We build transport robots to order for factories and warehouses. Customers now ask for a low platform robot that drives under a loaded rack, lifts it and carries it between production cells.

1. Load: 700 kg, either a lifted rack or a superstructure bolted to the deck with M8 screws. A standing rack's centre of mass is central, up to 1 m above the floor.
2. Racks: legs 800 mm apart across and 1,700 mm along, inside faces; flat underside 240 mm above the floor. Leave at least 10 mm of air when driving under. Later racks may get locating pins, which you may place.
3. Lift: the feet must rise 30 mm or more, in under 10 s, and stay up without power. A rigid rack may bear on only two opposite corners.
4. Motion: any direction, and turning on the spot. Laden, at least 0.8 m/s lengthwise and 0.25 m/s sideways.
5. Floor: indoor concrete, up to 3 mm out of flat under one wheel, with sills of up to 3 mm.
6. Mass: 250 kg at most, with batteries.
7. People: detection all round at ankle height, and an emergency stop at each end, to ISO 3691-4.
8. Power: 48 V, 2.4 kW of wheel drive, five hours' run. It charges at 20 A from a hand plug or floor contacts.
9. Orders come over Wi-Fi or at the robot itself. It follows floor lines.
10. Protection: IP30.
11. Service: batteries and the wheels' wearing parts are changed on site with hand tools.
12. Volume: 40 a year. This is a premium product; uptime matters more than purchase price.
13. Our trade is cutting, folding, welding and machining metal. We can pay for one or two simple moulds, but not for press tools, and each robot is put together by two fitters.

---

## What the rack and the floor ask for

I take 200 kg for the robot, so 900 kg stands on four wheels: 900 × 9.81 / 4 = 2.2 kN each. A rigid rack on two opposite corners puts 700 × 9.81 / 2 = 3.4 kN on each of two lifting points.

A 203 mm wheel that climbs a 3 mm sill turns about an edge 24.5 mm ahead of its axle. That takes 2.2 kN × 24.5 mm = 54 N m. Accelerating at 0.5 m/s² with 3 % rolling drag takes only 18 N m, so the sill sizes the drive.

## Choices under a 240 mm ceiling

| Question | Chosen | Weighed against | Why the other loses |
|---|---|---|---|
| Moving sideways | four Mecanum wheels | two steered drives with castors | castors push the body aside as they swing round, with 45 mm free at each rack leg |
| Wheel position | outer faces 279 mm from the centre line | wheels out at the shell, about 340 mm | each scanner would have a blind wedge some 300 mm wide at the far end |
| Motors | lengthwise, on right-angle reducers | in line with the axles | 342 mm lies between the wheels; two 160 mm motors leave 22 mm for two reducers |
| Lift | four screw rams at the corners | one central scissor | the two battery packs fill the middle |
| Jacks | own housings, 33 mm high over most of their area | catalogue jacks, about 62 mm high | the ram's foot would rise from 94 to 117 mm, leaving 21 mm of guiding at full stroke |
| Skin | one formed shell | folded steel | its 80 mm corners and scanner horns would need welding and grinding |

The height is stacked from the floor: guard underside 25 mm, scan plane 50, main jack housings from 55, deck 216, load pads 220. Two scanners in opposite corners look out through a 19 mm slot.

## Wheels that carry and slide

Each wheel has eight barrel rollers at 45°. They drop into open pockets between two discs, and an M6 screw at each axle end holds them, so one roller can be changed by itself. The floor's load presses the axles into their saddles. The discs end 5.1 mm inside the rolling circle, which leaves 2.1 mm for tread squash over a 3 mm sill.

Each drive gives 1.9 N m × 32 × 0.9 = 55 N m rated and 150 N m peak; the reducer allows 120 and 190. A sill is climbed in a moment, so the peak covers it with room to spare. At 91 rpm the robot runs at 0.97 m/s. The wheel shaft turns in two angular-contact bearings whose housing reaches into the hub, so the wheel's middle lies only 10.5 mm beyond the middle of the outer bearing.

## Keeping four wheels down

Each drive hangs on a swing arm. A buffer of about 300 N/mm acts 135 mm from the pivot and a 16.5 N/mm spring at 202 mm; the wheel is at 120 mm. At the wheel that makes 300 × 1.27 + 16.5 × 2.83 = 428 N/mm. The payload takes 4.0 of the 6.5 mm of upward travel. A 3 mm bump under one wheel adds about 0.75 mm, since the body tilts to share it.

## Four rams in step

Each ram has a Tr18 × 4 screw, a 24:1 worm set and a 0.6 N m motor. At the rated 4 kN the screw needs 4,000 N × 8 mm × tan 10.5° = 5.9 N m. With half lost in the worm, the motor gives 0.49 N m. At 3,000 rpm the ram moves 8.3 mm/s.

The bronze nut carries thrust and the screw's torque, but no side load. The 40 mm ram takes side load in an acetal bush, 44 mm of it at full stroke. Limit switches end the travel at 2 and 70 mm. A hexagon socket on each worm shaft lets a fitter wind a ram down. The ram's top has a rubber ring for flat racks and a coned seat for pins.

## A frame that resists twist

Two loaded rams on a diagonal twist the frame with 3.43 kN × 0.263 m = 900 N m. The 6 mm top plate, spine, bulkheads, side plates and four girders are welded into one steel frame. I estimate 200 MPa in this case, against a yield of 355 MPa; this is to be tested. Every such lift repeats the stress, so the welds' fatigue life must be worked out before release.

The shell grows by about 1500 × 0.00008 × 20 = 2.4 mm over 20 °C. Rubber well nuts allow 1.5 mm each way.

## Making 40 a year

| Pieces | Material | Process | What it asks of the shape |
|---|---|---|---|
| Frame, guards | steel S355 | laser, some bent, welded | tabs and slots; pivot holes reamed after welding |
| Trays, troughs, pack roofs | aluminium 5052 | laser, some bent | flat blanks, plain bends |
| Brackets | steel S235 | laser, bent | clinch nuts where sheet is too thin to tap |
| Arms, hubs, discs, rams | aluminium 7075 | milled, turned | few set-ups; one arm for all corners |
| Jack housings | aluminium 6061 | milled | a left and a right version |
| Wheel and worm shafts | 42CrMo4, C45 | turned | steps that shrink toward the fitting end |
| Roller axles | 16MnCr5 | turned, hardened, ground | plain journals for needle bearings |
| Jack nuts | phosphor bronze | turned, milled | wings from one flange |
| Treads | TPU | moulded on steel cores | one mould for all 32 |
| Shell | ABS, 4 mm | vacuum-formed, routed | 1° draft |
| Wheel covers | PC | routed | flat |

The shell and the treads use up the two moulds.

## Bought parts, power and leads

Motors, reducers, worm sets, bearings, batteries, scanners, drives and most controls are bought. Two 48 V, 32 Ah packs hold 48 × 64 = 3,072 Wh, or 614 W on average over five hours. A socket and a shoe under the floor take the 20 A charger.

Leads run under the top plate through grommets. Roofs carry them over the packs, troughs over the reducers. Only a motor's own two leads enter its bay; they pass close to the arm's pivot in a free bow, so the swing hardly pulls them.

## Stopping a tall rack

With a lifted rack, the joint centre of mass is about 0.84 m high. Lengthwise, tipping starts at 9.81 × 0.345 / 0.84 = 4.0 m/s²; the spring brakes give about 2.8. Sideways the rollers' contact can wander 36 mm inward, so tipping starts at 9.81 × 0.19 / 0.84 = 2.2 m/s², and a brake stop could lift two wheels. I therefore hold sideways travel to 0.3 m/s, whether the rams are up or down. That is 0.045 J/kg, against 0.21 J/kg needed to tip over.

## Assembly and service

The welded frame takes the cable trays and motor drivers, then the lifts, the wheel drives and the other electronics. The batteries slide in from the sides. Guards and shell follow, then the wheels through the side openings, and last the side hatches, wheel covers and control plates. In service, a pack comes out behind its side hatch after its plug, two screws and the clamp bar. A whole wheel comes off behind its cover while the drive stays in place.

## Verdicts

The buyer's answer on IP30 and the welds' fatigue life hold up the release; a closed underside is not in the model that follows.

| Need | Verdict |
|---|---|
| 700 kg | wheel, drive and lift sized for it; frame to be tested, once its weld fatigue is worked out |
| M8 deck fixing | met: eight threads in four pads |
| Fit under the rack | met: 710 × 1500 × 220 mm, 20 mm of air |
| Feet up 30 mm in 10 s | met: about 40 mm laden; full stroke 8.4 s |
| Up without power | screw locks at friction 0.1; to be tested under vibration |
| Motion | met: 0.97 m/s lengthwise, 0.3 m/s sideways |
| Floor, 3 mm | suspension met; sills to be tested |
| 250 kg | likely, not yet shown: a piece-by-piece estimate is 227 kg, 23 kg under the limit; the first robot is to be weighed. The 200 kg taken above makes the laden weight 3 % low |
| ISO 3691-4 | scanners and stops fitted; to be assessed |
| 48 V, 2.4 kW | met: four 600 W motors |
| Five hours | to be tested |
| Charging at 20 A | met: socket and floor contacts, each rated 25 A |
| Orders, floor lines | equipped with touch panel, Wi-Fi and two line cameras; to be tested |
| IP30 | missed underneath, open round wheels, motors and scanners; missed too at the deck's eight M8 threads, which are open right through and need plugs that aren't in the model yet; met at the deck's seams (1.5 mm at most, against 2.5), control plates and cased units. Wheels and scanners need their openings, so the two controller boards have closed cases of their own: would the buyer take IP30 for each electrical unit there? If not, closures round the wheels, motors and scanners have to be worked out |
| Service with hand tools | met by layout; times to be tested |
| Premium cost | not costed |
| Uptime | not shown; needs the service lives of treads, roller bearings and jack nuts |
| Two moulds, no press tools | met |
| Two fitters | to be tested |

Three points remain. The treads work at an estimated 7 MPa, so the robot should not stand laden for days. A bolted superstructure can't be set down, so this stays open: the treads' creep has to be calculated, and the buyer asked whether such a robot can be parked on blocks. The narrow track costs sideways speed. A tall bolted superstructure doesn't raise the rams, so a limit that came on with them would miss it, and it could tip over. The safety controller therefore holds 0.3 m/s sideways with the rams down too, unless a lower limit is set; this also slows the empty robot. The superstructure's own sideways limit must still be set when it is fitted.

design.py (build123d, millimetres) builds the pieces and their assembly, and ends with product, the parts list, where each made piece names the folder of its shop programs. Its other words: bodies: what moves as one, the first standing still; joins: how the copies of a body hold; joints: a tree, each at 0 in the pose drawn; stops: copies that meet at the end of a range; couples: gears, screws, belts and cables; rolls: how it runs on the floor; springs: their two ends; cables: drawn only; order: each copy with the way it comes from, and how far; show: about six seconds of the product at work; along: threaded on before the wire is fixed; bends: pressed aside as the other moves; carries: the load of its use; yearly: how many are made in a year; spec: the ratings, loads, sizes and flows of such a product; drives: what moves each axis; tools: tool points with their payload. Part 1 of 4:

FILE: design.py
"""Low transport robot on four Mecanum wheels, with a four-ram lift. The touch panel is at -y."""
import functools
import math
import re

from build123d import *


# ---------------------------------------------------------------- shell
LENGTH, SHELL_W, DECK_Z, SKIRT_Z = 1500, 702, 216, 63
CORNER_R, EDGE_R, VALLEY_R = 80, 12, 16
SHELL_T = 4
DRAFT = 1  # the walls lean in, to leave the forming tool
SLOPE, SLOPE_Y = 33, 575
HORN_X, HORN_ANGLE, HORN_LEAN = 189, 17, 10
SEAM = 1.2  # round hatches and pads
SKIN_GAP = 3  # between the shell's walls and the frame; rubber well nuts bridge it, and let the shell grow 1.5 each way
WELL_NUT_HOLE, WELL_NUT_L, WELL_NUT_THREAD, WELL_NUT_SINK = 9.6, 14, 7, 17.5
NOTCH_W, NOTCH_Z, NOTCH_R = 72, 123, 4  # in the corner of each horn, to read the scanner
DECK_SCREW = (295, 548)
SKIRT_SCREW_Z, SKIRT_SCREW_Y, NOSE_SCREW_X = 79, 552, 190

PAD_AT, PAD_L, PAD_W, PAD_T = (242, 218), 160, 80, 8
PAD_SCREWS = [(x, y) for x in (-50, 0, 50) for y in (-20, 20)]
PAD_MOUNTS = [(-25, 0), (25, 0)]  # M8, for the load

COVER_W, COVER_H, COVER_T, COVER_Z, COVER_EDGE = 253, 135, 4, 131.5, 10
COVER_HOLE = 9  # the shell slides under a cover
WELL_W, WELL_Z, WELL_R = 209, 184, 104  # opening behind a wheel cover, and its arch in the frame; the wheel passes it once it is off its seat and let down
HATCH_W, HATCH_FOOT_W, HATCH_Z, HATCH_STEP_Z = 336, 374, 201, (93, 110)
HATCH_SCREWS = [(-177, 83), (177, 83), (0, 181)]
JAMB_SCREWS = [(-178, 120), (178, 120)]
WINDOW_AT, WINDOW_W, WINDOW_H = (122, 147), 76, 78
LID_X, LID_Y = (-278, -135, -10), (140, 187)  # the T-shaped deck hatch
LID_SCREWS = [(-73, -171), (-73, 171), (-265, 0)]
SOCKET_AT, SOCKET_PLATE, SOCKET_SLOT = (-122, 0), (62, 84), (24, 46)
SOCKET_PITCH, SOCKET_PLATE_PITCH, SOCKET_DEPTH = 60, 50, 16

# ---------------------------------------------------------------- controls, on the slope: x across, y up it from the deck's edge
PANEL_TOP, PANEL_FOOT, PANEL_R = (161, -10), (184, -194), 14
PANEL_T, PANEL_H = 2, -4.5  # its face lies below the shell's
PANEL_SCREWS = [(s * x, y) for x, y in ((147, -22), (166, -174)) for s in (-1, 1)]
BEACON_AT, BEACON_D, BEACON_HOLE, BEACON_PITCH, BEACON_H = (-222, -108), 82, 88, 48, 27
STOP_AT, BUTTONS_AT, PILOTS_AT = (118, -68), [(117, -119), (117, -158)], [(143, -103), (143, -173)]
STOP_HOLE, BUTTON_HOLE, PILOT_HOLE = 22.3, 19.2, 6.2
SCREEN_AT, SCREEN_BEZEL, SCREEN_BODY = (-37, -108), (208, 158, 11.5), (184, 130, 30)
SCREEN_SCREWS = [(x, y) for x in (-85, 85) for y in (-72.5, 72.5)]
FLAP_W, FLAP_L, FLAP_T, FLAP_GAP, FLAP_OPEN = 216, 165, 3, 3.5, 100
HINGE_Y, HINGE_H, HINGE_X, HINGE_PITCH = -23, 10, 78, 24
HINGE_LEAF_Y, HINGE_BLOCK_Y = -10, 4.5
FLAP_FEET, FOOT_SEAT = [(-113, -124), (113, -124)], (6, 1.5)
CHARGE_AT, CHARGE_BODY, CHARGE_PITCH = (-95, -58), (50, 34), 70  # rear panel
AERIAL_AT, DATA_AT = (-3, -40), [(66, -44), (66, -100)]
RELEASE_AT = (0, -130)  # brake release button

# ---------------------------------------------------------------- frame
TOP_Z, TOP_T, TOP_X, TOP_Y = DECK_Z - SHELL_T, 6, 336, 562
UNDER_Z = TOP_Z - TOP_T
WEB_T, SIDE_T, FLOOR_T, SHELF_T, LUG_T = 5, 5, 4, 3, 8
BULK_Y, END_Y, SIDE_Y, SIDE_Z, SIDE_TOP = 187, 451, 632, 64, UNDER_Z - 2
STRIP_X, STRIP_Y, STRIP_T = 320, 545, 6  # ties the top plate to a side plate, under the shell's round edge
FLOOR_Z, FLOOR_X, FLOOR_Y = 30, 288, 198
BAY_Z = FLOOR_Z + FLOOR_T
TAB_L, TAB_H, TAB_PLAY = 30, 5, 0.4
BULK_TAB_X, SPINE_TAB_Y, LUG_TAB_Y, FLOOR_TAB_Y, LAP_Z = 135, 320, 230, 120, 120
MOTOR_BAY_X, MOTOR_BAY_Y, MOTOR_BAY_Z = 106, 598, 164
JACK_BAY_X, JACK_BAY_Y, SPINE_END_Z = 228, 566, 133
ACCESS_D = (24, 12)  # holes in a side plate: drill and reamer reach the pivot in a straight line, and a driver the keeper's screws
END_JOINT_Z = (85, 178)  # where an end bulkhead meets a side plate
# Two rams on a diagonal twist the frame with 900 N m. Girders over the bearings share that with the side plates, and gussets lead it into the floor.
GIRDER_Z, LUG_WINDOW = 171, (40, 44, 168)  # the girder's lower edge; width, height and level of the window in a lug
GUSSET_T, GUSSET_W, GUSSET_TIP, GUSSET_X = 4, 42, 26, 268
DUCT_AT, DUCT_W, DUCT_H = (57, 186), 76, 28  # cable openings in the bulkheads
SPINE_DUCTS = [-255, -135, 135, 255]
FLANGE_X, FLANGE_Y, BAY_FLANGE_T = 122, 584, 2.5  # the lower flange of an end bulkhead, which also carries the leads over the motors
DUCT_T, DUCT_LIP, TIE_SLOT, TIE_PITCH = 2, 7, (3, 8), 22  # cable trays, and their pairs of slots for ties
TROUGH_X, TROUGH_Y, TROUGH_L, TROUGH_Z, TROUGH_SCREWS = (5, 98), 370, 152, 167, [(106, -58), (106, 58)]  # over each reducer
ROOF_X, ROOF_Y, ROOF_Z, ROOF_SCREW_Z = -250, -90, 169, 184  # over each pack
ROOF_SCREWS = ([-55, 65], [-135, -225])  # in the spine, by y; in the bulkhead, by x
SHELF_Z, SHELF_Y = 66, (559, 733)
SHELF_TOP = SHELF_Z + SHELF_T
BRACKET_T, BRACKET_X, BRACKET_Y, BRACKET_FOOT = 3, (-275, 182), (-12, -196), 20
BRACKET_SCREWS = [[(web - math.copysign(17, web), y) for y in (-605, -715)] for web in BRACKET_X]
GUARD_Z, GUARD_H, GUARD_T, GUARD_Y = 25, 19, 3, 450
POSTS, POST_D, POST_SPIGOT = [(-240, -572), (-208, -636), (178, -686), (260, -590)], 20, 10  # two flank the scanner; their shadows stay under the body
BELLY_X, BELLY_Y = 165, (170, 478)
BELLY_SCREWS = [[(x, y) for x in (-140, 0, 140) if x or y < -200] for y in (-178, -466)]

# ---------------------------------------------------------------- wheels
WHEEL_D, WHEEL_Y, WHEEL_X = 203.2, 345, 225
AXLE_Z = WHEEL_D / 2
ROLLERS, ROLLER_ANGLE, ROLLER_D, ROLLER_L, TREAD_L = 8, 45, 45, 111, 110  # a tread runs 4.5 past the place where the next takes over
ROLLER_R = AXLE_Z - ROLLER_D / 2
TREAD_END_D = 27.6  # the barrel's outline follows the wheel's circle
CORE_D, CORE_END_D, CROWN_L, CORE_BORE, CORE_EDGE = 29.5, 23, 80, 18.5, 0.3
GROOVE, GROOVES_AT = (3, 0.8), [-30, -20, -10, 10, 20, 30]  # key the tread to its core
NEEDLE, NEEDLE_SEAT = (14, 20, 16), (19.97, 17.6)  # HK1416-2RS, pressed in to a shoulder
THRUST_D, THRUST_T, THRUST_SPIGOT, ROLLER_PLAY = 22, 1, 1.5, 0.15  # a bronze ring in each end runs on the hard-anodised disc
SEAT_S = ROLLER_L / 2 + THRUST_T + ROLLER_PLAY  # along a roller, from its middle
AXLE_S, HEAD_S, AXLE_MID = 59.5, 63.5, (18, 74)  # the axle's end and its screw's head; diameter and length of its stout middle
POCKETS, POCKET_OPEN, HEAD_POCKET_D = [(44, 43), (37, 53), (31, SEAT_S)], 18, 13
SADDLE = (NEEDLE[0], AXLE_S)  # the floor's load presses the axle's end into it, toward the hub
DISC_D, DISC_FLATS, DISC_Z, DISC_T = 193, 186, 32, 22  # cut back between the axles, so that only treads meet a sill
DISC_EDGE, DISC_CONE = 2.5, (4.5, 8)
HUB_D, PILOT_D, HUB_PCD, HUB_BOLTS, HUB_ROOM_D, HUB_WEB = 110, 80, 95, 6, 75, (10, 46)
SHAFT_D, KEY, KEY_ANGLES = 30, (8, 7, 32), (0, 180)

# ---------------------------------------------------------------- drive, by distance from the centre plane
ARM_X, ARM_T, GEAR_X, GEAR_FLANGE, GEAR_PCD, SPIGOT_D = 118, 40, 143, 90, 100, 80
GEAR_RATIO, BEVEL_X, MOTOR_Y = 32, 58, 78
OUTPUT_D, OUTPUT_T, OUTPUT_PILOT, OUTPUT_PCD, OUTPUT_BOLTS = 63, 8, (31.5, 3), 50, 8  # ISO 9409-1-50; eight M6 of class 12.9 hold 400 N m by friction
MOTOR_FLANGE, MOTOR_SPIGOT, MOTOR_PCD, MOTOR_SHAFT_D, MOTOR_L = 80, 70, 90, 19, 160
HOUSING_X, FLANGE_D, FLANGE_T, NOSE_D, NOSE_X = ARM_X + ARM_T, 118, 10, 72, 221
BEARING, SPACER_L = (SHAFT_D, 55, 13), 28  # 7006, flush ground for 0.1 kN of preload; both spacers are ground together, to within 0.003
WHEEL_PULL, WHEEL_DROP = 56.5, 20.4  # drawn out so far, a wheel is clear of the bearing cap, and can be let down round its shaft
BEARING_X = (NOSE_X - 2 * BEARING[2] - SPACER_L, NOSE_X - BEARING[2])
CAP_T, CAP_PCD = 3, 63.5
SHAFT_X, SHAFT_END = 148, WHEEL_X + HUB_WEB[1] - 1
KEY_X = WHEEL_X + HUB_WEB[1] - KEY[2] - 0.3  # the end washer shuts the keys in
PIVOT, PIVOT_D, BUSH_D, BUSH_FLANGE, BUSH_PLAY = 120, 20, 23, 1.5, 0.15  # each pair of lugs is welded on a ground spacer
PIVOT_Y = WHEEL_Y - PIVOT
LUG_X = (ARM_X - BUSH_FLANGE - BUSH_PLAY - LUG_T, HOUSING_X + BUSH_FLANGE + BUSH_PLAY)
KEEPER_T, KEEPER_SCREWS, GROOVE_D = 4, [(-10, 19), (10, 19)], 14
BUFFER_AT, BUFFER_D, BUFFER_H, BUFFER_THREAD = 15, 40, 45, 11  # about 300 N/mm, with the spring 425 at the wheel: 700 kg takes up 4 of its 6.5 mm
BUFFER_X = 135  # it has room to bulge beside the girder
ARM_H = UNDER_Z - BUFFER_H - AXLE_Z
SPRING_AT, TAIL_H, TAIL_L, TRAVEL = 82, 15, 100, (-7, 11.5)  # the tail's travel, down and up
SPRING_D, SPRING_WIRE, SPRING_COILS, SPRING_PRELOAD = 30, 4, 9, 12
SPRING_L = UNDER_Z - AXLE_Z - TAIL_H
COLLAR_D = 20
SWING = [round(math.degrees(t / (PIVOT + SPRING_AT + COLLAR_D / 2)), 2) for t in TRAVEL]

# ---------------------------------------------------------------- lift
LIFT_AT, STROKE, OVERTRAVEL, RAM_D = (263, 502), 70, 3, 40
BEZEL_D, BEZEL_BORE, BEZEL_PCD = 76, RAM_D + 1, 58
JACK_Z, JACK_H, JACK_X, JACK_Y = 55, 33, 40, (-36, 47)  # the jacks stand above the scan plane, which lies at 50
JACK_BOSS, JACK_WALL, JACK_COUNTERBORE = 38, (41, 49), (9.5, 5.5)  # only the bearing's boss and the motor's wall reach lower, in the wheel's shadow
JACK_ANGLES = (20, 160, 200, 340)  # its screws stand clear of the worm and the keyways
WORM_Y, WORM_Z, WORM_RATIO = 31, 72, 24  # a catalogue worm set, module 1.75
WORM, WORM_HUB = (19, 26), (11, 10)  # pitch diameter and length; the worm is 22.5 over its teeth, the wheel 48
WORM_WHEEL, WHEEL_HUB, WHEEL_ROOM = (43, 12), (18, 82), (50, 65)
WORM_BEARINGS, JACK_BEARING, JACK_BEARING_Z = [(15, 24, 5), (8, 24, 8)], (12, 32, 15.9), 45.5  # 6802, 628; 3201
JACK_MOTOR, JACK_MOTOR_PITCH, JACK_PILOT, JACK_SHAFT = (57, 100), 47.14, (38.1, 1.6), (8, 20.6)  # NEMA 23
SPINDLE_D, LEAD, SPINDLE_COLLAR_D, SPINDLE_KEY, SPINDLE_KEY_Z = 18, 4, 24, (4, 4, 12), 66  # Tr18 x 4; DIN 6885 B
GUIDE_Z, GUIDE_D, GUIDE_PCD, GUIDE_BORE, GUIDE_WAIST = JACK_Z + JACK_H, 80, 68, 44, (64, 108, 154)
BUSH_L, WIPER = 50, (50, 4)  # the bush guides 44 of the ram at full stroke
JACK_NUT, NUT_Z, NUT_FLOAT, RAM_Z = (28, 24), 92, 0.3, 94
WING_W, WING_H, WING_R, KEYWAY = 10, 12, 26.5, (10.4, 27)  # the nut's two wings slide in the guide's greased keyways: 2.3 MPa at the rated 5.9 N m
LIMIT_Z = (RAM_Z + 2, RAM_Z + STROKE)  # the ram's foot trips a switch 5 before the lower hard stop, and 3 before the upper

# ---------------------------------------------------------------- electrics
PACK, PACK_Y = (275, 230, 132), 37
PACK_PLUG, PACK_PLUG_Z, FINGER = (64, 20, 20), 92, 10  # on a pack's outer end, right behind the side hatch
ROD_D, ROD_Z, ROD_THREAD, ROD_GAP, BAR_T = 12, 85, (5, 12), 3, 3
ROD_Y = [PACK_Y + s * ((PACK[1] + ROD_D) / 2 + ROD_GAP) for s in (-1, 1)]
ROD_HOLES = [(s * y, ROD_Z) for y in ROD_Y for s in (-1, 1)]
TRAY_AT, TRAY, TRAY_T = (-147, -140), (270, 86), 8
TRAY_SCREWS = [(x, y) for x in (-126, 126) for y in (-35, 35)]
EAR_T = 2  # mounting flange of a bought unit
CONTACTOR_AT, CONTACTOR_PITCH = (61, 0), 68
RELAY_AT, RELAY_PITCH = (101, 0), 68
BLOCK_AT, BLOCK_PITCH = (-4, 0), 68
FUSE_AT, FUSE_PITCH = (-82, 0), 68
RESISTOR_AT, RESISTOR_PITCH = (123, 0), 50
CONVERTER_AT, CONVERTER_PITCH = (50, 0), 150
RAIL_AT, RAIL_L, RAIL_PITCH, RAIL_H = (-83, 0), 98, 70, 7.5
SAFETY_X, NETWORK_X = 13, -35
SERVO_AT, SERVO_PITCH = (57, 100), 112
DRIVER_AT, DRIVER_PITCH = (172, 150), 84
BOX_X, BOX_Y, BOX_Z, BOX_DEPTH, BOX_REACH, BOX_T = -302, 81, (105, 189), 34, 42, 2
BOX_SCREWS = [(-324, 125), (-324, 169)]
SWITCH_AT, SWITCH_PITCH = (120, 146), 56
SCANNER_AT, SCANNER_Z, SCANNER_TOP, SCANNER_W, SCANNER_BACK = (272, -688), 71, 131, 102, 52
SCANNER_SCREWS, SCANNER_STUDS, SCANNER_FOOT_Z = [(-24, 108), (24, 108)], [(-26, 70), (26, 70), (0, 100)], 52
CAMERA_AT, CAMERA_PITCH = (0, -632), 50
SPEAKER_AT, SPEAKER_PITCH = (-208, -596), 68
AMP_AT, AMP_PITCH = (-102, -634), 84
COMPUTER_AT, COMPUTER_PITCH = (-102, -664), 108
CHARGE_RELAY_AT, CHARGE_RELAY_PITCH = (-208, -668), 56
BOARD_AT, BOARD, BOARD_T, PILLAR_H = (92, -664), (110, 84), 1.6, 8
BOARD_HOLES = [(x, y) for x in (-50, 50) for y in (-37, 37)]
BOARD_PLUGS = [(12.5 * k, 31) for k in range(-3, 4)] + [(12.5 * k, -31) for k in range(-2, 2)]
LAMPS_AT, LAMP_W = [(-257, -635), (305, -575)], 54
LAMP_SCREWS, LAMP_HOLES, LAMP_HOLE_D = [(-20, 0), (20, 0)], [(-305, -635), (226, -587)], 16
SHOE_AT, SHOE_PITCH = (-90, -88), 100
STRAP_AT, STRAP_DROP = (-242, -88), 57  # its screw lies clear of the pack

# ---------------------------------------------------------------- planes and places
LEAN = math.radians(DRAFT)
UP = Vector(0, 0, 1)
SIDE = Plane((-SHELL_W / 2 - SKIRT_Z * math.sin(LEAN), 0, SKIRT_Z * (1 - math.cos(LEAN))), (0, -1, 0), (-math.cos(LEAN), 0, math.sin(LEAN)))
NOSE = Plane((0, -LENGTH / 2 - SKIRT_Z * math.sin(LEAN), SKIRT_Z * (1 - math.cos(LEAN))), (1, 0, 0), (0, -math.cos(LEAN), math.sin(LEAN)))
RAMP = Plane((0, -SLOPE_Y, DECK_Z), (1, 0, 0), UP.rotate(Axis.X, SLOPE))
CORNER = Plane((SHELL_W / 2 - CORNER_R, CORNER_R - LENGTH / 2, 0), (1, 1, 0), (1, -1, 0)).offset(CORNER_R)
BOTH = [Rot(0, 0, 0), Rot(0, 0, 180)]  # front and rear, or left and right
CORNERS = [(-1, -1), (1, -1), (-1, 1), (1, 1)]
CLEARANCE = {3: 3.4, 4: 4.5, 5: 5.5, 6: 6.6, 8: 9, 10: 11}
PITCH = {3: 0.5, 4: 0.7, 5: 0.8, 6: 1, 8: 1.25, 10: 1.5}
SINK = 2.24  # ISO 10642 head over thread
CLINCH, CLINCH_D = {4: 5.4, 5: 6.4}, {4: 7.9, 5: 8.7}  # shank and body of a self-clinching nut


def level(z):
    return Plane.XY.offset(z)


def underside(z):
    """Looks down; x stays, y turns round."""
    return Plane((0, 0, z), (1, 0, 0), (0, 0, -1))


def four(x, y):
    return [(sx * x, sy * y) for sx, sy in CORNERS]


def pair(pitch, along="x", at=(0, 0)):
    return [(at[0] + s * pitch / 2 * (along == "x"), at[1] + s * pitch / 2 * (along == "y")) for s in (-1, 1)]


def ring(pcd, count, start=0):
    return [(pcd / 2 * math.cos(a := math.radians(start + 360 * k / count)), pcd / 2 * math.sin(a)) for k in range(count)]


def around(centres, offsets):
    return [(cx + x, cy + y) for cx, cy in centres for x, y in offsets]


def mirrored(half):
    """A whole outline from its right half."""
    return [*half, *[(-p[0], *p[1:]) for p in reversed(half)]]


def inside_x(z):
    """The side plate's inner face."""
    return SHELL_W / 2 - (z - SKIRT_Z) * math.tan(LEAN) - (SHELL_T + SKIN_GAP + SIDE_T) / math.cos(LEAN)


def shape(corners, grow=0):
    """A face from corners (x, y) or (x, y, radius)."""
    with BuildSketch(mode=Mode.PRIVATE) as s:
        area = sum(p[0] * q[1] - q[0] * p[1] for p, q in zip(corners, [*corners[1:], corners[0]]))
        Polygon(*[p[:2] for p in (corners if area > 0 else corners[::-1])], align=None)
        for p in corners:
            if len(p) > 2:
                fillet(s.vertices().sort_by_distance((p[0], p[1], 0))[0], p[2])
        if grow:
            offset(amount=grow)
    return s.sketch.face()


def oblong(w, h, r=0, at=(0, 0)):
    return shape([(at[0] + sx * w / 2, at[1] + sy * h / 2, *[r][:bool(r)]) for sx, sy in ((-1, -1), (1, -1), (1, 1), (-1, 1))])


def between(x0, x1, y0, y1, r=0):
    return oblong(abs(x1 - x0), abs(y1 - y0), r, ((x0 + x1) / 2, (y0 + y1) / 2))


def disc(d, at=(0, 0)):
    return Face(Wire.make_circle(d / 2, Plane((*at, 0))))


def slot(length, width):
    with BuildSketch(mode=Mode.PRIVATE) as s:
        SlotOverall(length, width)
    return s.sketch.face()


def hexagon(flats):
    return shape(ring(flats / math.cos(math.pi / 6), 6))


def boss(faces, height, on=Plane.XY):
    """Adds faces, extruded out of a plane."""
    extrude([on * f for f in (faces if isinstance(faces, list) else [faces])], height, dir=on.z_dir)


def pocket(faces, depth, on=Plane.XY):
    """Takes faces away, extruded into a plane."""
    extrude([on * f for f in (faces if isinstance(faces, list) else [faces])], depth, dir=-on.z_dir, mode=Mode.SUBTRACT)


def chamfered(points):
    """(r, z) corners, with those given as (r, z, chamfer) cut off."""
    out = []
    for k, p in enumerate(points):
        for q in (points[k - 1], points[(k + 1) % len(points)]) if len(p) > 2 else ():
            f = p[2] / math.dist(p[:2], q[:2])
            out.append((p[0] + (q[0] - p[0]) * f, p[1] + (q[1] - p[1]) * f))
        out += [p] * (len(p) == 2)
    return out


def spun(points):
    return Solid.revolve(Plane.XZ * shape(chamfered(points)), 360, Axis.Z)


def turned(points):
    """Revolves an (r, z) outline about z."""
    revolve(Plane.XZ * shape(chamfered(points)), Axis.Z)


def sleeve(bore, d, length, edge=0.3, z=0):
    return [(bore / 2, z, edge), (d / 2, z, edge), (d / 2, z + length, edge), (bore / 2, z + length, edge)]


def holes(on, points, d, depth, sink=0, counterbore=None):
    """Round holes into a plane, with a 90 degree countersink or a counterbore (diameter, depth)."""
    mouth = [(sink / 2, 0), (d / 2, (d - sink) / 2)] if sink else [(counterbore[0] / 2, 0), (counterbore[0] / 2, -counterbore[1]), (d / 2, -counterbore[1])] if counterbore else [(d / 2, 0)]
    tool = spun([(0, 0.5), (mouth[0][0], 0.5), *mouth[not sink:], (d / 2, -depth), (0, -depth)])
    add([on.location * Pos(*p) * tool for p in points], mode=Mode.SUBTRACT)


def sunk(on, points, size, depth):
    """Holes for ISO 10642 screws."""
    holes(on, points, CLEARANCE[size], depth, sink=SINK * size)


def blind(on, points, size, thread):
    """Blind tapped holes: the thread, three pitches of tap drill, and its point."""
    r, deep = round(size - PITCH[size] + 0.001, 1) / 2, thread + 3 * PITCH[size]
    tool = spun([(0, 0.5), (size / 2, 0.5), (size / 2, -thread), (r, -thread), (r, -deep), (0, -deep - r * math.tan(math.radians(20)))])
    add([on.location * Pos(*p) * tool for p in points], mode=Mode.SUBTRACT)


def fold(on, a, b, t, angle, r=None):
    """A bend along the edge a to b of the sheet that lies on a plane; the flange goes to the left. Gives the flange's plane."""
    r, start, way = r or t, on.from_local_coords((*a, 0)), (on.from_local_coords((*b, 0)) - on.from_local_coords((*a, 0)))
    axis = Axis(start + on.z_dir * (t + r if angle > 0 else -r), way * math.copysign(1, angle))
    revolve(Face(Wire.make_polygon([start, start + way, start + way + on.z_dir * t, start + on.z_dir * t])), axis, abs(angle))
    return Plane(axis.position + (start - axis.position).rotate(Axis((0, 0, 0), axis.direction), abs(angle)), way, on.z_dir.rotate(Axis((0, 0, 0), axis.direction), abs(angle)))


def flange(on, a, b, t, angle, length, corner=3):
    out, w = fold(on, a, b, t, angle), math.dist(a, b)
    boss(shape([(0, 0), (w, 0), (w, length, corner), (0, length, corner)]), t, out)
    return out


# ================================================================ skin
def shell_body(inset, bottom, edge=EDGE_R):
    """The body's outer shape, or the room inside it."""
    grow = (SKIRT_Z - bottom) * math.tan(LEAN) - inset / math.cos(LEAN)
    ramp = RAMP.offset(-inset)
    horn = Plane((HORN_X, -SLOPE_Y, DECK_Z), z_dir=Vector(-1, 0, 0).rotate(Axis.Y, HORN_LEAN).rotate(Axis.Z, HORN_ANGLE)).offset(-inset)
    with BuildPart() as scoop:
        boss(oblong(LENGTH, SHELL_W), DECK_Z, ramp)
        split(bisect_by=horn, keep=Keep.TOP)
        fillet([e for e in scoop.edges() if all(abs(p.to_local_coords(e.center()).Z) < 0.01 for p in (ramp, horn))], VALLEY_R + inset)
    with BuildPart() as body:
        with BuildSketch(level(bottom)):
            RectangleRounded(SHELL_W + 2 * grow, LENGTH + 2 * grow, CORNER_R + grow)
        extrude(amount=DECK_Z - inset - bottom, taper=DRAFT)
        add([end * scoop.part for end in BOTH], mode=Mode.SUBTRACT)
        faces = [(f, set(f.edges())) for f in body.faces()]
        sides = {e: [f.normal_at(e @ 0.5) for f, rim in faces if e in rim] for e in body.edges() if (e @ 0.5).Z > bottom + 1}
        fillet([e for e, (m, n) in sides.items() if m.get_angle(n) > 5], edge - inset)
    return body.part


def lid_outline(grow=0):
    half = [(LID_X[2], LID_Y[1], 10), (LID_X[1], LID_Y[1], 10), (LID_X[1], LID_Y[0], 10), (LID_X[0], LID_Y[0], 10)]
    return shape([*half, *[(x, -y, r) for x, y, r in reversed(half)]], grow)


def hatch_outline(bottom, grow=0):
    return shape(mirrored([(HATCH_FOOT_W / 2, bottom), (HATCH_FOOT_W / 2, HATCH_STEP_Z[0], 10), (HATCH_W / 2, HATCH_STEP_Z[1], 10), (HATCH_W / 2, HATCH_Z, 10)]), grow)


def panel_outline(grow=0):
    return shape(mirrored([(*PANEL_FOOT, PANEL_R), (*PANEL_TOP, PANEL_R)]), grow)


def deck_openings():
    return [lid_outline(SEAM), *[oblong(PAD_L + 2 * SEAM, PAD_W + 2 * SEAM, 3 + SEAM, p) for p in four(*PAD_AT)], *[disc(BEZEL_D + 3, p) for p in four(*LIFT_AT)]]


def side_openings():
    return [hatch_outline(SKIRT_Z - 15, SEAM), *[between(y - WELL_W / 2, y + WELL_W / 2, SKIRT_Z - 25, WELL_Z, 10) for y in (-WHEEL_Y, WHEEL_Y)]]


def ramp_openings():
    return [panel_outline(), disc(BEACON_HOLE, BEACON_AT)]


def corner_notch():
    return between(-NOTCH_W / 2, NOTCH_W / 2, SKIRT_Z - 25, NOTCH_Z, NOTCH_R)


COVER_SCREWS = four(COVER_W / 2 - COVER_EDGE, COVER_H / 2 - COVER_EDGE)
COVERS_AT = [(-WHEEL_Y, COVER_Z), (WHEEL_Y, COVER_Z)]
SKIRT_SCREWS = [*pair(2 * SKIRT_SCREW_Y, at=(0, SKIRT_SCREW_Z)), *JAMB_SCREWS]
NOSE_SCREWS = pair(2 * NOSE_SCREW_X, at=(0, SKIRT_SCREW_Z))
SIDE_HOLES = around(COVERS_AT, COVER_SCREWS) + SKIRT_SCREWS + HATCH_SCREWS


def make_shell():
    with BuildPart() as p:
        add(shell_body(0, SKIRT_Z))
        add(shell_body(SHELL_T, SKIRT_Z - 5), mode=Mode.SUBTRACT)
        pocket(deck_openings(), SHELL_T + 2, level(DECK_Z + 1))
        sunk(level(DECK_Z), four(*DECK_SCREW), 5, SHELL_T + 1)
        for end in BOTH:
            side, nose, ramp, corner = (Plane(end * plane.location) for plane in (SIDE, NOSE, RAMP, CORNER))
            pocket(side_openings(), SHELL_T + 2, side.offset(1))
            pocket(ramp_openings(), SHELL_T + 2, ramp.offset(1))
            pocket(corner_notch(), 18, corner.offset(1))
            holes(side, around(COVERS_AT, COVER_SCREWS), COVER_HOLE, SHELL_T + 1)
            sunk(side, SKIRT_SCREWS, 5, SHELL_T + 1)
            sunk(nose, NOSE_SCREWS, 5, SHELL_T + 1)
    return p.part


def make_load_pad():
    with BuildPart() as p:
        boss(oblong(PAD_L, PAD_W, 3), PAD_T)
        sunk(level(PAD_T), PAD_SCREWS, 6, PAD_T)
        holes(level(PAD_T), PAD_MOUNTS, 8, PAD_T)
    return p.part


def make_deck_hatch():
    with BuildPart() as p:
        boss(lid_outline(), SHELL_T)
        pocket(oblong(*[s + 2 * SEAM for s in SOCKET_PLATE], 4 + SEAM, SOCKET_AT), SHELL_T, level(SHELL_T))
        sunk(level(SHELL_T), LID_SCREWS, 5, SHELL_T)
    return p.part


def make_socket_plate():
    with BuildPart() as p:
        boss(oblong(*SOCKET_PLATE, 4), SHELL_T)
        pocket(oblong(*SOCKET_SLOT, 11), SHELL_T, level(SHELL_T))
        sunk(level(SHELL_T), pair(SOCKET_PITCH, "y") + pair(SOCKET_PLATE_PITCH), 3, SHELL_T)
    return p.part


def make_side_hatch(window=False):
    """The right-hand hatch has no window."""
    with BuildPart() as p:
        boss(hatch_outline(SKIRT_Z), SHELL_T)
        if window:
            pocket(oblong(WINDOW_W, WINDOW_H, 10, WINDOW_AT), SHELL_T, level(SHELL_T))
        sunk(level(SHELL_T), HATCH_SCREWS, 5, SHELL_T)
    return p.part


def make_switch_hatch():
    return make_side_hatch(window=True)


def make_wheel_cover():
    with BuildPart() as p:
        boss(oblong(COVER_W, COVER_H, 5), COVER_T)
        sunk(level(COVER_T), COVER_SCREWS, 5, COVER_T)
    return p.part


def make_guard_plate():
    x, y, start = SHELL_W / 2 - GUARD_T, LENGTH / 2 - GUARD_T, -GUARD_Y - 2 * GUARD_T
    with BuildPart() as p:
        boss(shape(mirrored([(x, -y, CORNER_R - GUARD_T), (x, start), (BELLY_X + 5, start), (BELLY_X + 5, start - 2)])), GUARD_T)
        for a, b in ((-x, -BELLY_X - 5), (BELLY_X + 5, x)):
            flange(Plane.XY, (a, start), (b, start), GUARD_T, 90, GUARD_H - 2 * GUARD_T, 1)
        pocket([disc(80, SCANNER_AT), disc(50, CAMERA_AT), *[disc(28, at) for at in LAMPS_AT]], GUARD_T, level(GUARD_T))
        holes(level(GUARD_T), POSTS, CLEARANCE[6], GUARD_T)
        holes(level(GUARD_T), BELLY_SCREWS[1], CLEARANCE[4], GUARD_T)
        holes(level(GUARD_T), around(LAMPS_AT, LAMP_SCREWS), CLINCH[4], GUARD_T)
    return p.part


RIM_PLANE = Plane((0, -LENGTH / 2, 0), (-1, 0, 0), (0, 1, 0))


def make_guard_rim():
    half, leg = SHELL_W / 2 - CORNER_R, LENGTH / 2 - CORNER_R - GUARD_Y
    with BuildPart() as p:
        boss(between(-half, half, 0, GUARD_H), GUARD_T, RIM_PLANE)
        for a, b in (((half, GUARD_H), (half, 0)), ((-half, 0), (-half, GUARD_H))):
            boss(between(0, GUARD_H, 0, leg), GUARD_T, fold(RIM_PLANE, a, b, GUARD_T, 90, CORNER_R - GUARD_T))
    return p.part


GUARD_THREAD, SPIGOT_R = (6, 12), (POST_SPIGOT - 0.4) / 2
GUARD_POST = [(0, GUARD_Z + GUARD_T), (POST_D / 2, GUARD_Z + GUARD_T, 0.5), (POST_D / 2, SHELF_Z, 0.5), (SPIGOT_R, SHELF_Z), (SPIGOT_R, SHELF_TOP - 0.5, 0.5), (0, SHELF_TOP - 0.5)]


def make_guard_post():
    """Welded under the shelf"""
    with BuildPart() as p:
        turned(GUARD_POST)
        blind(underside(GUARD_Z + GUARD_T), [(0, 0)], *GUARD_THREAD)
    return p.part


# ================================================================ controls
HINGES_AT = pair(2 * HINGE_X, at=(SCREEN_AT[0], HINGE_Y))


def panel_blank():
    """What both control plates share."""
    boss(panel_outline(-1), PANEL_T)
    for points, d in ((PANEL_SCREWS, CLEARANCE[5]), ([STOP_AT], STOP_HOLE), (BUTTONS_AT, BUTTON_HOLE), (PILOTS_AT, PILOT_HOLE)):
        holes(level(PANEL_T), points, d, PANEL_T)


def make_front_panel():
    with BuildPart() as p:
        panel_blank()
        pocket(oblong(SCREEN_BODY[0] + 1, SCREEN_BODY[1] + 1, 2, SCREEN_AT), PANEL_T, level(PANEL_T))
        holes(level(PANEL_T), around([SCREEN_AT], SCREEN_SCREWS), CLEARANCE[4], PANEL_T)
        holes(level(PANEL_T), around(HINGES_AT, pair(HINGE_PITCH, at=(0, HINGE_BLOCK_Y))), CLEARANCE[3], PANEL_T)
    return p.part


def make_rear_panel():
    with BuildPart() as p:
        panel_blank()
        pocket(oblong(CHARGE_BODY[0] + 1, CHARGE_BODY[1] + 1, 2, CHARGE_AT), PANEL_T, level(PANEL_T))
        holes(level(PANEL_T), pair(CHARGE_PITCH, at=CHARGE_AT), CLEARANCE[4], PANEL_T)
        holes(level(PANEL_T), DATA_AT, STOP_HOLE, PANEL_T)
        holes(level(PANEL_T), [AERIAL_AT, RELEASE_AT], BUTTON_HOLE, PANEL_T)
    return p.part


FLAP_SCREWS = around(pair(2 * HINGE_X), pair(HINGE_PITCH, at=(0, HINGE_LEAF_Y)))


def make_flap():
    """About the hinges' axis."""
    x, (ear_x, ear_y) = FLAP_W / 2, FLAP_FEET[1]
    with BuildPart() as p:
        boss(shape(mirrored([(x, -FLAP_L, 4), (x, ear_y - 18, 6), (ear_x + 7, ear_y - 7, 6), (ear_x + 7, ear_y + 7, 6), (x, ear_y + 18, 6), (x, -FLAP_GAP, 3)])), FLAP_T)
        holes(level(FLAP_T), FLAP_SCREWS, CLEARANCE[3], FLAP_T)
        holes(level(FLAP_T), FLAP_FEET, CLEARANCE[3], FLAP_T, counterbore=FOOT_SEAT)
    return p.part


FOOT_L, FOOT_THREAD = HINGE_H - PANEL_H, (3, 7)
FLAP_FOOT = [(0, 0), (4, 0, 0.5), (4, FOOT_L, 0.5), (0, FOOT_L)]


def make_flap_foot():
    with BuildPart() as p:
        turned(FLAP_FOOT)
        blind(level(FOOT_L), [(0, 0)], *FOOT_THREAD)
    return p.part


BRACKET_PLANE = RAMP.offset(PANEL_H - PANEL_T - BRACKET_T)


def console_bracket(side, inner_edge):
    """A sloping top, a web down to the shelf, and a foot turned in under the top."""
    web = BRACKET_X[side] - math.copysign(2 * BRACKET_T, BRACKET_X[side])
    a, b = [(web, y) for y in (BRACKET_Y if side else BRACKET_Y[::-1])]
    boss(shape([(web, BRACKET_Y[1]), (web, BRACKET_Y[0]), *inner_edge]), BRACKET_T, BRACKET_PLANE)
    down, width = fold(BRACKET_PLANE, a, b, BRACKET_T, -90), math.dist(a, b)
    tops = [down.from_local_coords((x, 0, 0)) for x in (0, width)]
    low = [tuple(down.to_local_coords(Vector(t.X, t.Y, SHELF_TOP + 2 * BRACKET_T)))[:2] for t in tops]
    boss(shape([(0, 0), (width, 0), low[1], low[0]]), BRACKET_T, down)
    flange(down, *low, BRACKET_T, -90, BRACKET_FOOT)
    holes(level(SHELF_TOP + BRACKET_T), BRACKET_SCREWS[side], CLINCH[5], BRACKET_T)
    holes(BRACKET_PLANE.offset(BRACKET_T), PANEL_SCREWS[side::2], CLINCH[5], BRACKET_T)


def make_beacon_bracket():
    with BuildPart() as p:
        console_bracket(0, [(-138, BRACKET_Y[0], 3), (-138, BRACKET_Y[1], 3)])
        holes(BRACKET_PLANE.offset(BRACKET_T), [BEACON_AT], 20, BRACKET_T)
        holes(BRACKET_PLANE.offset(BRACKET_T), pair(BEACON_PITCH, at=BEACON_AT), CLINCH[4], BRACKET_T)
    return p.part


def make_panel_bracket():
    with BuildPart() as p:
        console_bracket(1, [(138, BRACKET_Y[0], 3), (138, -32, 3), (151, -45, 3), (151, BRACKET_Y[1], 3)])
    return p.part


BOX_PLANE = Plane((BOX_X, 0, 0), (0, -1, 0), (-1, 0, 0))


def make_switch_box():
    x0, x1, y0, y1 = BOX_Y + 2 * BOX_T, BULK_Y - 2 * BOX_T, BOX_Z[0] + 2 * BOX_T, BOX_Z[1] - 2 * BOX_T
    rim = [(x0, y0), (x0, y1), (x1, y1), (x1, y0)]
    with BuildPart() as p:
        boss(shape(rim), BOX_T)
        walls = [flange(Plane.XY, a, b, BOX_T, 90, BOX_DEPTH - 2 * BOX_T) for a, b in zip(rim, rim[1:] + rim[:1])]
        for wall, start, end in ((walls[0], 0, y1 - y0), (walls[3], x1 - HATCH_W / 2 + 3, x1 - x0)):  # inside the door, two walls run on to the hatch
            boss(shape([(start, 0), (end, 0), (end, BOX_REACH - 2 * BOX_T, 3), (start, BOX_REACH - 2 * BOX_T, 3)]), BOX_T, wall)
        holes(level(BOX_T), [SWITCH_AT], 26, BOX_T)
        holes(level(BOX_T), pair(SWITCH_PITCH, at=SWITCH_AT), CLEARANCE[4], BOX_T)
        holes(Plane.YZ.offset(BULK_Y), [(z, BOX_X - x) for x, z in BOX_SCREWS], CLINCH[4], BOX_T)
    return p.part


SCANNER_PLACE = Pos(*SCANNER_AT) * Rot(0, 0, 45)  # its back is +y
SCANNER_REAR = Plane((0, SCANNER_BACK + BRACKET_T, 0), (-1, 0, 0), (0, 1, 0))


def make_scanner_bracket():
    """Its foot is locked between two nuts on each of three studs, which set height, pitch and roll."""
    y, foot = SCANNER_BACK + 2 * BRACKET_T, level(SCANNER_FOOT_Z)
    with BuildPart() as p:
        boss(shape(mirrored([(35, y), (35, y + 20, 6), (8, y + 51, 6)])), BRACKET_T, foot)
        flange(foot, (35, y), (-35, y), BRACKET_T, 90, 60, 4)
        holes(foot.offset(BRACKET_T), SCANNER_STUDS, CLEARANCE[5], BRACKET_T)
        holes(SCANNER_REAR, SCANNER_SCREWS, CLEARANCE[5], BRACKET_T)
    return p.part


# ================================================================ frame
def tab(centre, z, way=1):
    """Corners of a tab on an edge that runs toward -x."""
    return [(centre + TAB_L / 2, z), (centre + TAB_L / 2, z + way * TAB_H), (centre - TAB_L / 2, z + way * TAB_H), (centre - TAB_L / 2, z)]


def duct(at):
    return oblong(DUCT_W, DUCT_H, 10, at)


def make_top_plate():
    top, long = level(TOP_T), TAB_L + TAB_PLAY
    windows = [oblong(80, 92, 12, (68 + 95 * i, 108 * j)) for i in range(3) for j in (-1, 0, 1)]  # small enough for the deck to bear a foot
    windows += [oblong(38, 76, 6, SOCKET_AT), *[between(-252, -22, s * 55, s * 128, 15) for s in (-1, 1)]]
    for sx, sy in CORNERS:
        windows += [between(sx * x0, sx * x1, sy * y0, sy * y1, 15) for x0, x1, y0, y1 in ((20, 92, 215, 430), (178, 305, 290, 400), (20, 200, 478, 540))]
    slots = [oblong(long, WEB_T + TAB_PLAY, 0, at) for y in (BULK_Y, END_Y) for at in four(BULK_TAB_X, y + WEB_T / 2)]
    slots += [oblong(WEB_T + TAB_PLAY, long, 0, at) for at in pair(2 * SPINE_TAB_Y, "y")]
    slots += [oblong(LUG_T + TAB_PLAY, long, 0, at) for x in LUG_X for at in four(x + LUG_T / 2, LUG_TAB_Y)]
    with BuildPart() as p:
        boss(oblong(2 * TOP_X, 2 * TOP_Y, 10), TOP_T)
        pocket(windows + slots + [disc(WIPER[0], at) for at in four(*LIFT_AT)], TOP_T, top)
        holes(top, around(four(*PAD_AT), PAD_SCREWS), 6, TOP_T)
        holes(top, around(four(*PAD_AT), PAD_MOUNTS), CLEARANCE[8], TOP_T)
        holes(top, four(*DECK_SCREW), WELL_NUT_HOLE, TOP_T, sink=WELL_NUT_SINK)
        holes(top, LID_SCREWS, 5, TOP_T)
        holes(top, pair(SOCKET_PLATE_PITCH, at=SOCKET_AT), 3, TOP_T)
        holes(top, around(four(*LIFT_AT), BEZEL_SCREWS), 4, TOP_T)
        holes(top, [at for x, y in TROUGH_SCREWS for at in four(x, TROUGH_Y + y)], 4, TOP_T)
        sunk(top, four(BUFFER_X, WHEEL_Y + BUFFER_AT) + four(ARM_X + ARM_T / 2, WHEEL_Y + SPRING_AT), 8, TOP_T)
        sunk(top, around(four(*LIFT_AT), GUIDE_SCREWS), 5, TOP_T)
    return p.part


def bulkhead_top(low, high):
    """The right half of a bulkhead's end and top edges; it meets the side plate between two heights."""
    x = STRIP_X - 1
    return [*[(x, SIDE_Z), (x, low)] * (low > SIDE_Z), (inside_x(low), low), (inside_x(high), high), (x, high), (x, UNDER_Z), *tab(BULK_TAB_X, UNDER_Z)]


def make_edge_strip():
    with BuildPart() as p:
        boss(between(STRIP_X, inside_x(SIDE_TOP), -STRIP_Y, STRIP_Y), STRIP_T)
    return p.part


def make_bulkhead():
    lap, face = (WEB_T + TAB_PLAY) / 2, level(WEB_T)
    with BuildPart() as p:
        boss(shape(mirrored([(lap, LAP_Z), (lap, BAY_Z), (FLOOR_X - 5, BAY_Z), (FLOOR_X - 5, SIDE_Z, 12), *bulkhead_top(SIDE_Z, UNDER_Z - STRIP_T)])), WEB_T)
        pocket([duct(at) for at in pair(2 * DUCT_AT[0], at=(0, DUCT_AT[1]))], WEB_T, face)
        holes(face, around(pair(2 * SERVO_AT[0], at=(0, SERVO_AT[1])), pair(SERVO_PITCH, "y")), 4, WEB_T)
        holes(face, BOX_SCREWS, CLEARANCE[4], WEB_T)
        holes(face, [(-x, ROOF_SCREW_Z) for x in ROOF_SCREWS[1]], 4, WEB_T)
    return p.part


def make_end_bulkhead():
    """Its corners are cut back for the wheel covers' nuts."""
    face = level(WEB_T)
    with BuildPart() as p:
        boss(shape(mirrored([(MOTOR_BAY_X, MOTOR_BAY_Z, 14), (MOTOR_BAY_X, SIDE_Z, 5), *bulkhead_top(*END_JOINT_Z)])), WEB_T)
        pocket([duct(at) for at in pair(2 * DUCT_AT[0], at=(0, DUCT_AT[1]))], WEB_T, face)
        holes(face, around(pair(2 * DRIVER_AT[0], at=(0, DRIVER_AT[1])), pair(DRIVER_PITCH)), 4, WEB_T)
    return p.part


def tie_slots(points):
    return [oblong(*TIE_SLOT, 1.2, at) for at in around(points, pair(TIE_PITCH))]


def make_bay_flange():
    """Welded along the top of the motor bay. The leads lie on it, and leave over its rolled-down sides."""
    t, on = BAY_FLANGE_T, level(MOTOR_BAY_Z)
    x, root, front = FLANGE_X - 2 * t, -END_Y - WEB_T, 2 * t - FLANGE_Y
    with BuildPart() as p:
        boss(between(-x, x, front, root), t, on)
        for a, b in (((x, root), (x, front + 5)), ((-x, front + 5), (-x, root))):
            flange(on, a, b, t, -90, 12)
        flange(on, (x - 5, front), (5 - x, front), t, 90, 12)
        pocket(tie_slots([(x, y) for x in (-80, -36, 36, 80) for y in (-495, -545)]), t, on.offset(t))
    return p.part


def make_spine():
    """x runs along the robot."""
    lap, gap, low = BULK_Y - TAB_PLAY / 2, WEB_T + TAB_PLAY, FLOOR_TAB_Y
    foot = [(low - TAB_L / 2, BAY_Z), (low - TAB_L / 2, FLOOR_Z + 1), (low + TAB_L / 2, FLOOR_Z + 1), (low + TAB_L / 2, BAY_Z)]
    with BuildPart() as p:
        boss(shape(mirrored([*foot, (240, BAY_Z, 20), (END_Y, SPINE_END_Z, 10), (END_Y, UNDER_Z), *tab(SPINE_TAB_Y, UNDER_Z), (lap + gap, UNDER_Z), (lap + gap, LAP_Z), (lap, LAP_Z), (lap, UNDER_Z)])), WEB_T)
        pocket([duct((y, DUCT_AT[1])) for y in SPINE_DUCTS] + [oblong(110, 80, 25, (0, 115))], WEB_T, level(WEB_T))
        holes(level(WEB_T), ROD_HOLES, ROD_THREAD[0], WEB_T)
        holes(level(WEB_T), [(s * y, ROOF_SCREW_Z) for y in ROOF_SCREWS[0] for s in (-1, 1)], 4, WEB_T)
    return p.part

def make_side_plate():
    near, far, door, pivots = WHEEL_Y - WELL_W / 2, WHEEL_Y + WELL_W / 2, HATCH_W / 2, pair(2 * PIVOT_Y, at=(0, AXLE_Z))
    half = [(14, 172, 5), (14, 190, 3), (door, 190, 20), (door, SIDE_Z), (near, SIDE_Z), (near, WELL_Z, WELL_R), (far, WELL_Z, WELL_R),
            (far, SIDE_Z), (SIDE_Y, SIDE_Z), (SIDE_Y, 90, 10), (STRIP_Y + 10, SIDE_TOP, 15)]
    with BuildPart() as p:
        boss(shape(mirrored(half)), SIDE_T)
        holes(level(SIDE_T), SIDE_HOLES, WELL_NUT_HOLE, SIDE_T)
        holes(level(SIDE_T), pivots, ACCESS_D[0], SIDE_T)
        holes(level(SIDE_T), around(pivots, KEEPER_SCREWS), ACCESS_D[1], SIDE_T)
    return p.part


GUSSET_Y = BULK_Y + WEB_T


def make_floor_plate():
    face = underside(0)
    flip = lambda points: [(x, -y) for x, y in points]
    twice = lambda points: [(s * x, s * y) for x, y in points for s in (1, -1)]
    tip, side = GUSSET_Y + GUSSET_W + 5, GUSSET_X + GUSSET_T + 4
    ear = [(side - 70, FLOOR_Y, 20), (side - 20, tip, 5), (side, tip, 3), (side, FLOOR_Y, 4), (FLOOR_X, FLOOR_Y, 5)]  # under each gusset
    with BuildPart() as p:
        boss(shape(mirrored([*[(x, -y, r) for x, y, r in ear], *reversed(ear)])), FLOOR_T)
        pocket([oblong(WEB_T + TAB_PLAY, TAB_L + TAB_PLAY, 0, at) for at in pair(2 * FLOOR_TAB_Y, "y")] + [oblong(34, 14, 5, SHOE_AT)], FLOOR_T, level(FLOOR_T))
        sunk(face, flip(twice(around([TRAY_AT], TRAY_SCREWS))), 4, FLOOR_T)
        holes(face, flip(twice(BELLY_SCREWS[0]) + pair(SHOE_PITCH, at=SHOE_AT) + [STRAP_AT]), 4, FLOOR_T)
    return p.part


def make_side_gusset():
    """Ties the foot of a side plate to the bulkhead, above the scan plane; x runs outward from its web, y away from the bulkhead."""
    reach = inside_x(SIDE_Z + GUSSET_T) - GUSSET_X
    with BuildPart() as p:
        boss(shape([(-5, 0), (reach, 0), (reach, GUSSET_TIP), (reach / 2, GUSSET_W, 10), (-5, GUSSET_W, 2)]), GUSSET_T)
    return p.part


def make_gusset_web():
    """Stands between the floor's ear and the side gusset."""
    with BuildPart() as p:
        boss(between(0, GUSSET_W, BAY_Z, SIDE_Z), GUSSET_T)
    return p.part


def pivot_plate(ahead):
    """x runs along the robot; ahead: its corners beyond the pin."""
    boss(shape([(GUSSET_Y, AXLE_Z - 40), (LUG_FRONT, AXLE_Z - 18, 18), *ahead, *tab(LUG_TAB_Y, UNDER_Z), (GUSSET_Y + 8, UNDER_Z), (GUSSET_Y, UNDER_Z - 8)]), LUG_T)
    holes(level(LUG_T), [(PIVOT_Y, AXLE_Z)], PIVOT_D, LUG_T)


LUG_FRONT = PIVOT_Y + 24


def make_pivot_lug():
    with BuildPart() as p:
        pivot_plate([(LUG_FRONT, AXLE_Z + 40, 30), (LUG_FRONT + 18, UNDER_Z)])
        pocket(oblong(*LUG_WINDOW[:2], 12, (PIVOT_Y, LUG_WINDOW[2])), LUG_T, level(LUG_T))
    return p.part


def make_girder():
    """The outer lug runs on over the bearing housing to the end bulkhead, which carries the rams."""
    with BuildPart() as p:
        pivot_plate([(LUG_FRONT, AXLE_Z + 28, 30), (WHEEL_Y - 45, GIRDER_Z, 50), (END_Y, GIRDER_Z), (END_Y, UNDER_Z - 8), (END_Y - 8, UNDER_Z)])
        holes(level(LUG_T), around([(PIVOT_Y, AXLE_Z)], KEEPER_SCREWS), 5, LUG_T)
    return p.part


def by_scanner(*points):
    return [tuple((SCANNER_PLACE * Pos(*at)).position)[:2] for at in points]


def make_shelf():
    side, back, front, on = inside_x(SHELF_TOP), -SHELF_Y[0], -SHELF_Y[1], level(SHELF_Z)
    tab_face = NOSE.offset(-SHELL_T - SKIN_GAP)
    root = tab_face.offset(-2 * SHELF_T).from_local_coords((0, SHELF_Z + 2 * SHELF_T, 0)).Y
    tabs = [(x - 15, x + 15) for x, _ in NOSE_SCREWS]
    edge = [p for a, b in tabs for p in ((a, front), (a, root), (b, root), (b, front))]
    (x0, y0), (x1, y1) = by_scanner(*pair(SCANNER_W + 8, at=(0, SCANNER_BACK + 7)))
    bay = [(218, front, 5), (218, y0 + x0 - 218, 5), (x0, y0, 10), (x1, y1, 10), (x1 + y1 + SIDE_Y, -SIDE_Y, 5)]  # the scanner passes here
    outline = [(-side, back), (-side, -SIDE_Y), (-side + 8, -SIDE_Y - 8), (-side + 8, front, 62), *edge, *bay, (side, -SIDE_Y), (side, back),
               *mirrored([(JACK_BAY_X, back, 3), (JACK_BAY_X, -JACK_BAY_Y, 3), (MOTOR_BAY_X, -JACK_BAY_Y, 5), (MOTOR_BAY_X, -MOTOR_BAY_Y, 8)])]
    face = level(SHELF_TOP)
    with BuildPart() as p:
        boss(shape(outline), SHELF_T, on)
        for a, b in tabs:
            flange(on, (b, root), (a, root), SHELF_T, 90 + DRAFT, 17)
        pocket([disc(24, CAMERA_AT), disc(42, SPEAKER_AT), *[disc(LAMP_HOLE_D, at) for at in LAMP_HOLES]], SHELF_T, face)
        pocket([disc(POST_SPIGOT + 0.1, at) for at in POSTS], SHELF_T, face)
        holes(face, by_scanner(*SCANNER_STUDS), 5, SHELF_T)
        holes(face, pair(CHARGE_RELAY_PITCH, at=CHARGE_RELAY_AT), CLINCH[4], SHELF_T)
        holes(face, pair(CAMERA_PITCH, at=CAMERA_AT) + pair(SPEAKER_PITCH, at=SPEAKER_AT) + pair(AMP_PITCH, at=AMP_AT) + pair(COMPUTER_PITCH, "y", COMPUTER_AT), CLINCH[4], SHELF_T)
        holes(face, around([BOARD_AT], BOARD_HOLES), 3, SHELF_T)
        holes(face, BRACKET_SCREWS[0] + BRACKET_SCREWS[1], CLEARANCE[5], SHELF_T)
        holes(tab_face, NOSE_SCREWS, WELL_NUT_HOLE, SHELF_T + 1)
    return p.part


BELLY_T = FLOOR_Z - GUARD_Z - GUARD_T


def make_belly_plate():
    with BuildPart() as p:
        boss(between(-BELLY_X, BELLY_X, -BELLY_Y[1], -BELLY_Y[0], 8), BELLY_T)
        pocket([oblong(6, 90, 2.9, (s * x, -WHEEL_Y)) for x in (30, 48, 66, 84) for s in (-1, 1)], BELLY_T, level(BELLY_T))  # air for the drives
        holes(level(BELLY_T), BELLY_SCREWS[0], CLEARANCE[4], BELLY_T)
        holes(level(BELLY_T), BELLY_SCREWS[1], CLINCH[4], BELLY_T)
    return p.part


def make_cable_trough():
    """Hangs from the top plate, between the leads and the sprung reducer; its ends are rolled down."""
    t, on = DUCT_T, level(TROUGH_Z)
    x0, x1, y = TROUGH_X[0] + 2 * t, TROUGH_X[1] - 2 * t, TROUGH_L / 2 - 2 * t
    with BuildPart() as p:
        boss(between(x0, x1, -y, y), t, on)
        for a, b in (((x0 + 4, y), (x1 - 4, y)), ((x1 - 4, -y), (x0 + 4, -y))):
            flange(on, a, b, t, -90, DUCT_LIP)
        flange(on, (x0, 4 - y), (x0, y - 4), t, 90, DUCT_LIP)
        wall, length, height = fold(on, (x1, y - 4), (x1, 4 - y), t, 90), 2 * y - 8, UNDER_Z - TROUGH_Z - 4 * t
        boss(between(0, length, 0, height), t, wall)
        flange(wall, (0, height), (length, height), t, -90, 12)
        holes(level(UNDER_Z), TROUGH_SCREWS, CLEARANCE[4], t)
        pocket(tie_slots([(x, y) for x in (32, 72) for y in (-45, 45)]), t, on.offset(t))
    return p.part


ROOF_FACES = [Plane((-WEB_T / 2 - DUCT_T, 0, 0), (0, -1, 0), (-1, 0, 0)), Plane((0, BULK_Y - DUCT_T, 0), (1, 0, 0), (0, -1, 0))]
ROOF_HOLES = [[(-y, ROOF_SCREW_Z) for y in ROOF_SCREWS[0]], [(x, ROOF_SCREW_Z) for x in ROOF_SCREWS[1]]]


def make_pack_roof():
    """Carries the leads across a battery bay, so that the pack slides out under them; they come up over its rolled-down edge."""
    t, on = DUCT_T, level(ROOF_Z)
    x0, x1, y0, y1 = ROOF_X + 2 * t, -WEB_T / 2 - 2 * t, ROOF_Y + 2 * t, BULK_Y - 2 * t
    with BuildPart() as p:
        boss(between(x0, x1, y0, y1), t, on)
        flange(on, (x1 - 4, y0), (x0 + 4, y0), t, -90, DUCT_LIP)
        flange(on, (x0, y0 + 4), (x0, y1 - 4), t, 90, DUCT_LIP)
        flange(on, (x1, ROOF_SCREWS[0][1] + 15), (x1, ROOF_SCREWS[0][0] - 15), t, 90, 18)
        flange(on, (ROOF_SCREWS[1][1] - 15, y1), (ROOF_SCREWS[1][0] + 15, y1), t, 90, 18)
        for face, points in zip(ROOF_FACES, ROOF_HOLES):
            holes(face, points, CLEARANCE[4], t)
        pocket(tie_slots([(x, y) for x in (-35, -80, -125, -225) for y in (-55, 45, 145)]), t, on.offset(t))
    return p.part


POWER_SCREWS = [*pair(CONTACTOR_PITCH, "y", CONTACTOR_AT), *pair(RELAY_PITCH, "y", RELAY_AT), *pair(BLOCK_PITCH, "y", BLOCK_AT), *pair(FUSE_PITCH, "y", FUSE_AT), *pair(RESISTOR_PITCH, "y", RESISTOR_AT)]
CONTROL_SCREWS = [*pair(CONVERTER_PITCH, at=CONVERTER_AT), *pair(RAIL_PITCH, at=RAIL_AT)]


def tray(screws):
    with BuildPart() as p:
        boss(oblong(*TRAY, 5), TRAY_T)
        holes(level(TRAY_T), TRAY_SCREWS + screws, 4, TRAY_T)
        holes(Plane((-TRAY_AT[0], -TRAY_AT[1], TRAY_T)), BELLY_SCREWS[0][:1], CLEARANCE[5], TRAY_T)  # room for a belly screw's tip
    return p.part


def make_power_tray():
    return tray(POWER_SCREWS)


def make_control_tray():
    return tray(CONTROL_SCREWS)


ROD_L, TOMMY_D, TOMMY_Z = PACK[0] - 1.5, 4.5, 250  # short, so that the bar draws the pack onto its rubber bumpers
TIE_ROD = [(0, 0), (ROD_D / 2, 0, 0.5), (ROD_D / 2, ROD_L, 0.5), (0, ROD_L)]


def make_tie_rod():
    """A tommy bar turns it onto its stud."""
    with BuildPart() as p:
        turned(TIE_ROD)
        for end in (level(ROD_L), underside(0)):
            blind(end, [(0, 0)], *ROD_THREAD)
        holes(Plane.YZ.offset(ROD_D / 2), [(0, TOMMY_Z)], TOMMY_D, ROD_D + 1)
    return p.part


def make_battery_bar():
    """Its slots let the lip be set down on the pack; the pack's plug stands out through its window."""
    span, top = ROD_Y[1] - ROD_Y[0], BAY_Z + PACK[2] - ROD_Z - BAR_T + 0.1
    with BuildPart() as p:
        boss(shape(mirrored([(span / 2 + 6, -12, 4), (span / 2 + 6, 12, 4), (70, top - 15, 10), (70, top)])), BAR_T)
        flange(Plane.XY, (-70, top), (70, top), BAR_T, -90, 22)
        pocket([oblong(CLEARANCE[5], 10, 2.7, at) for at in pair(span)], BAR_T, level(BAR_T))
        pocket(oblong(PACK_PLUG[0] + 2 * FINGER, PACK_PLUG[1] + 2 * FINGER, 6, (0, BAY_Z + PACK_PLUG_Z - ROD_Z)), BAR_T, level(BAR_T))
    return p.part
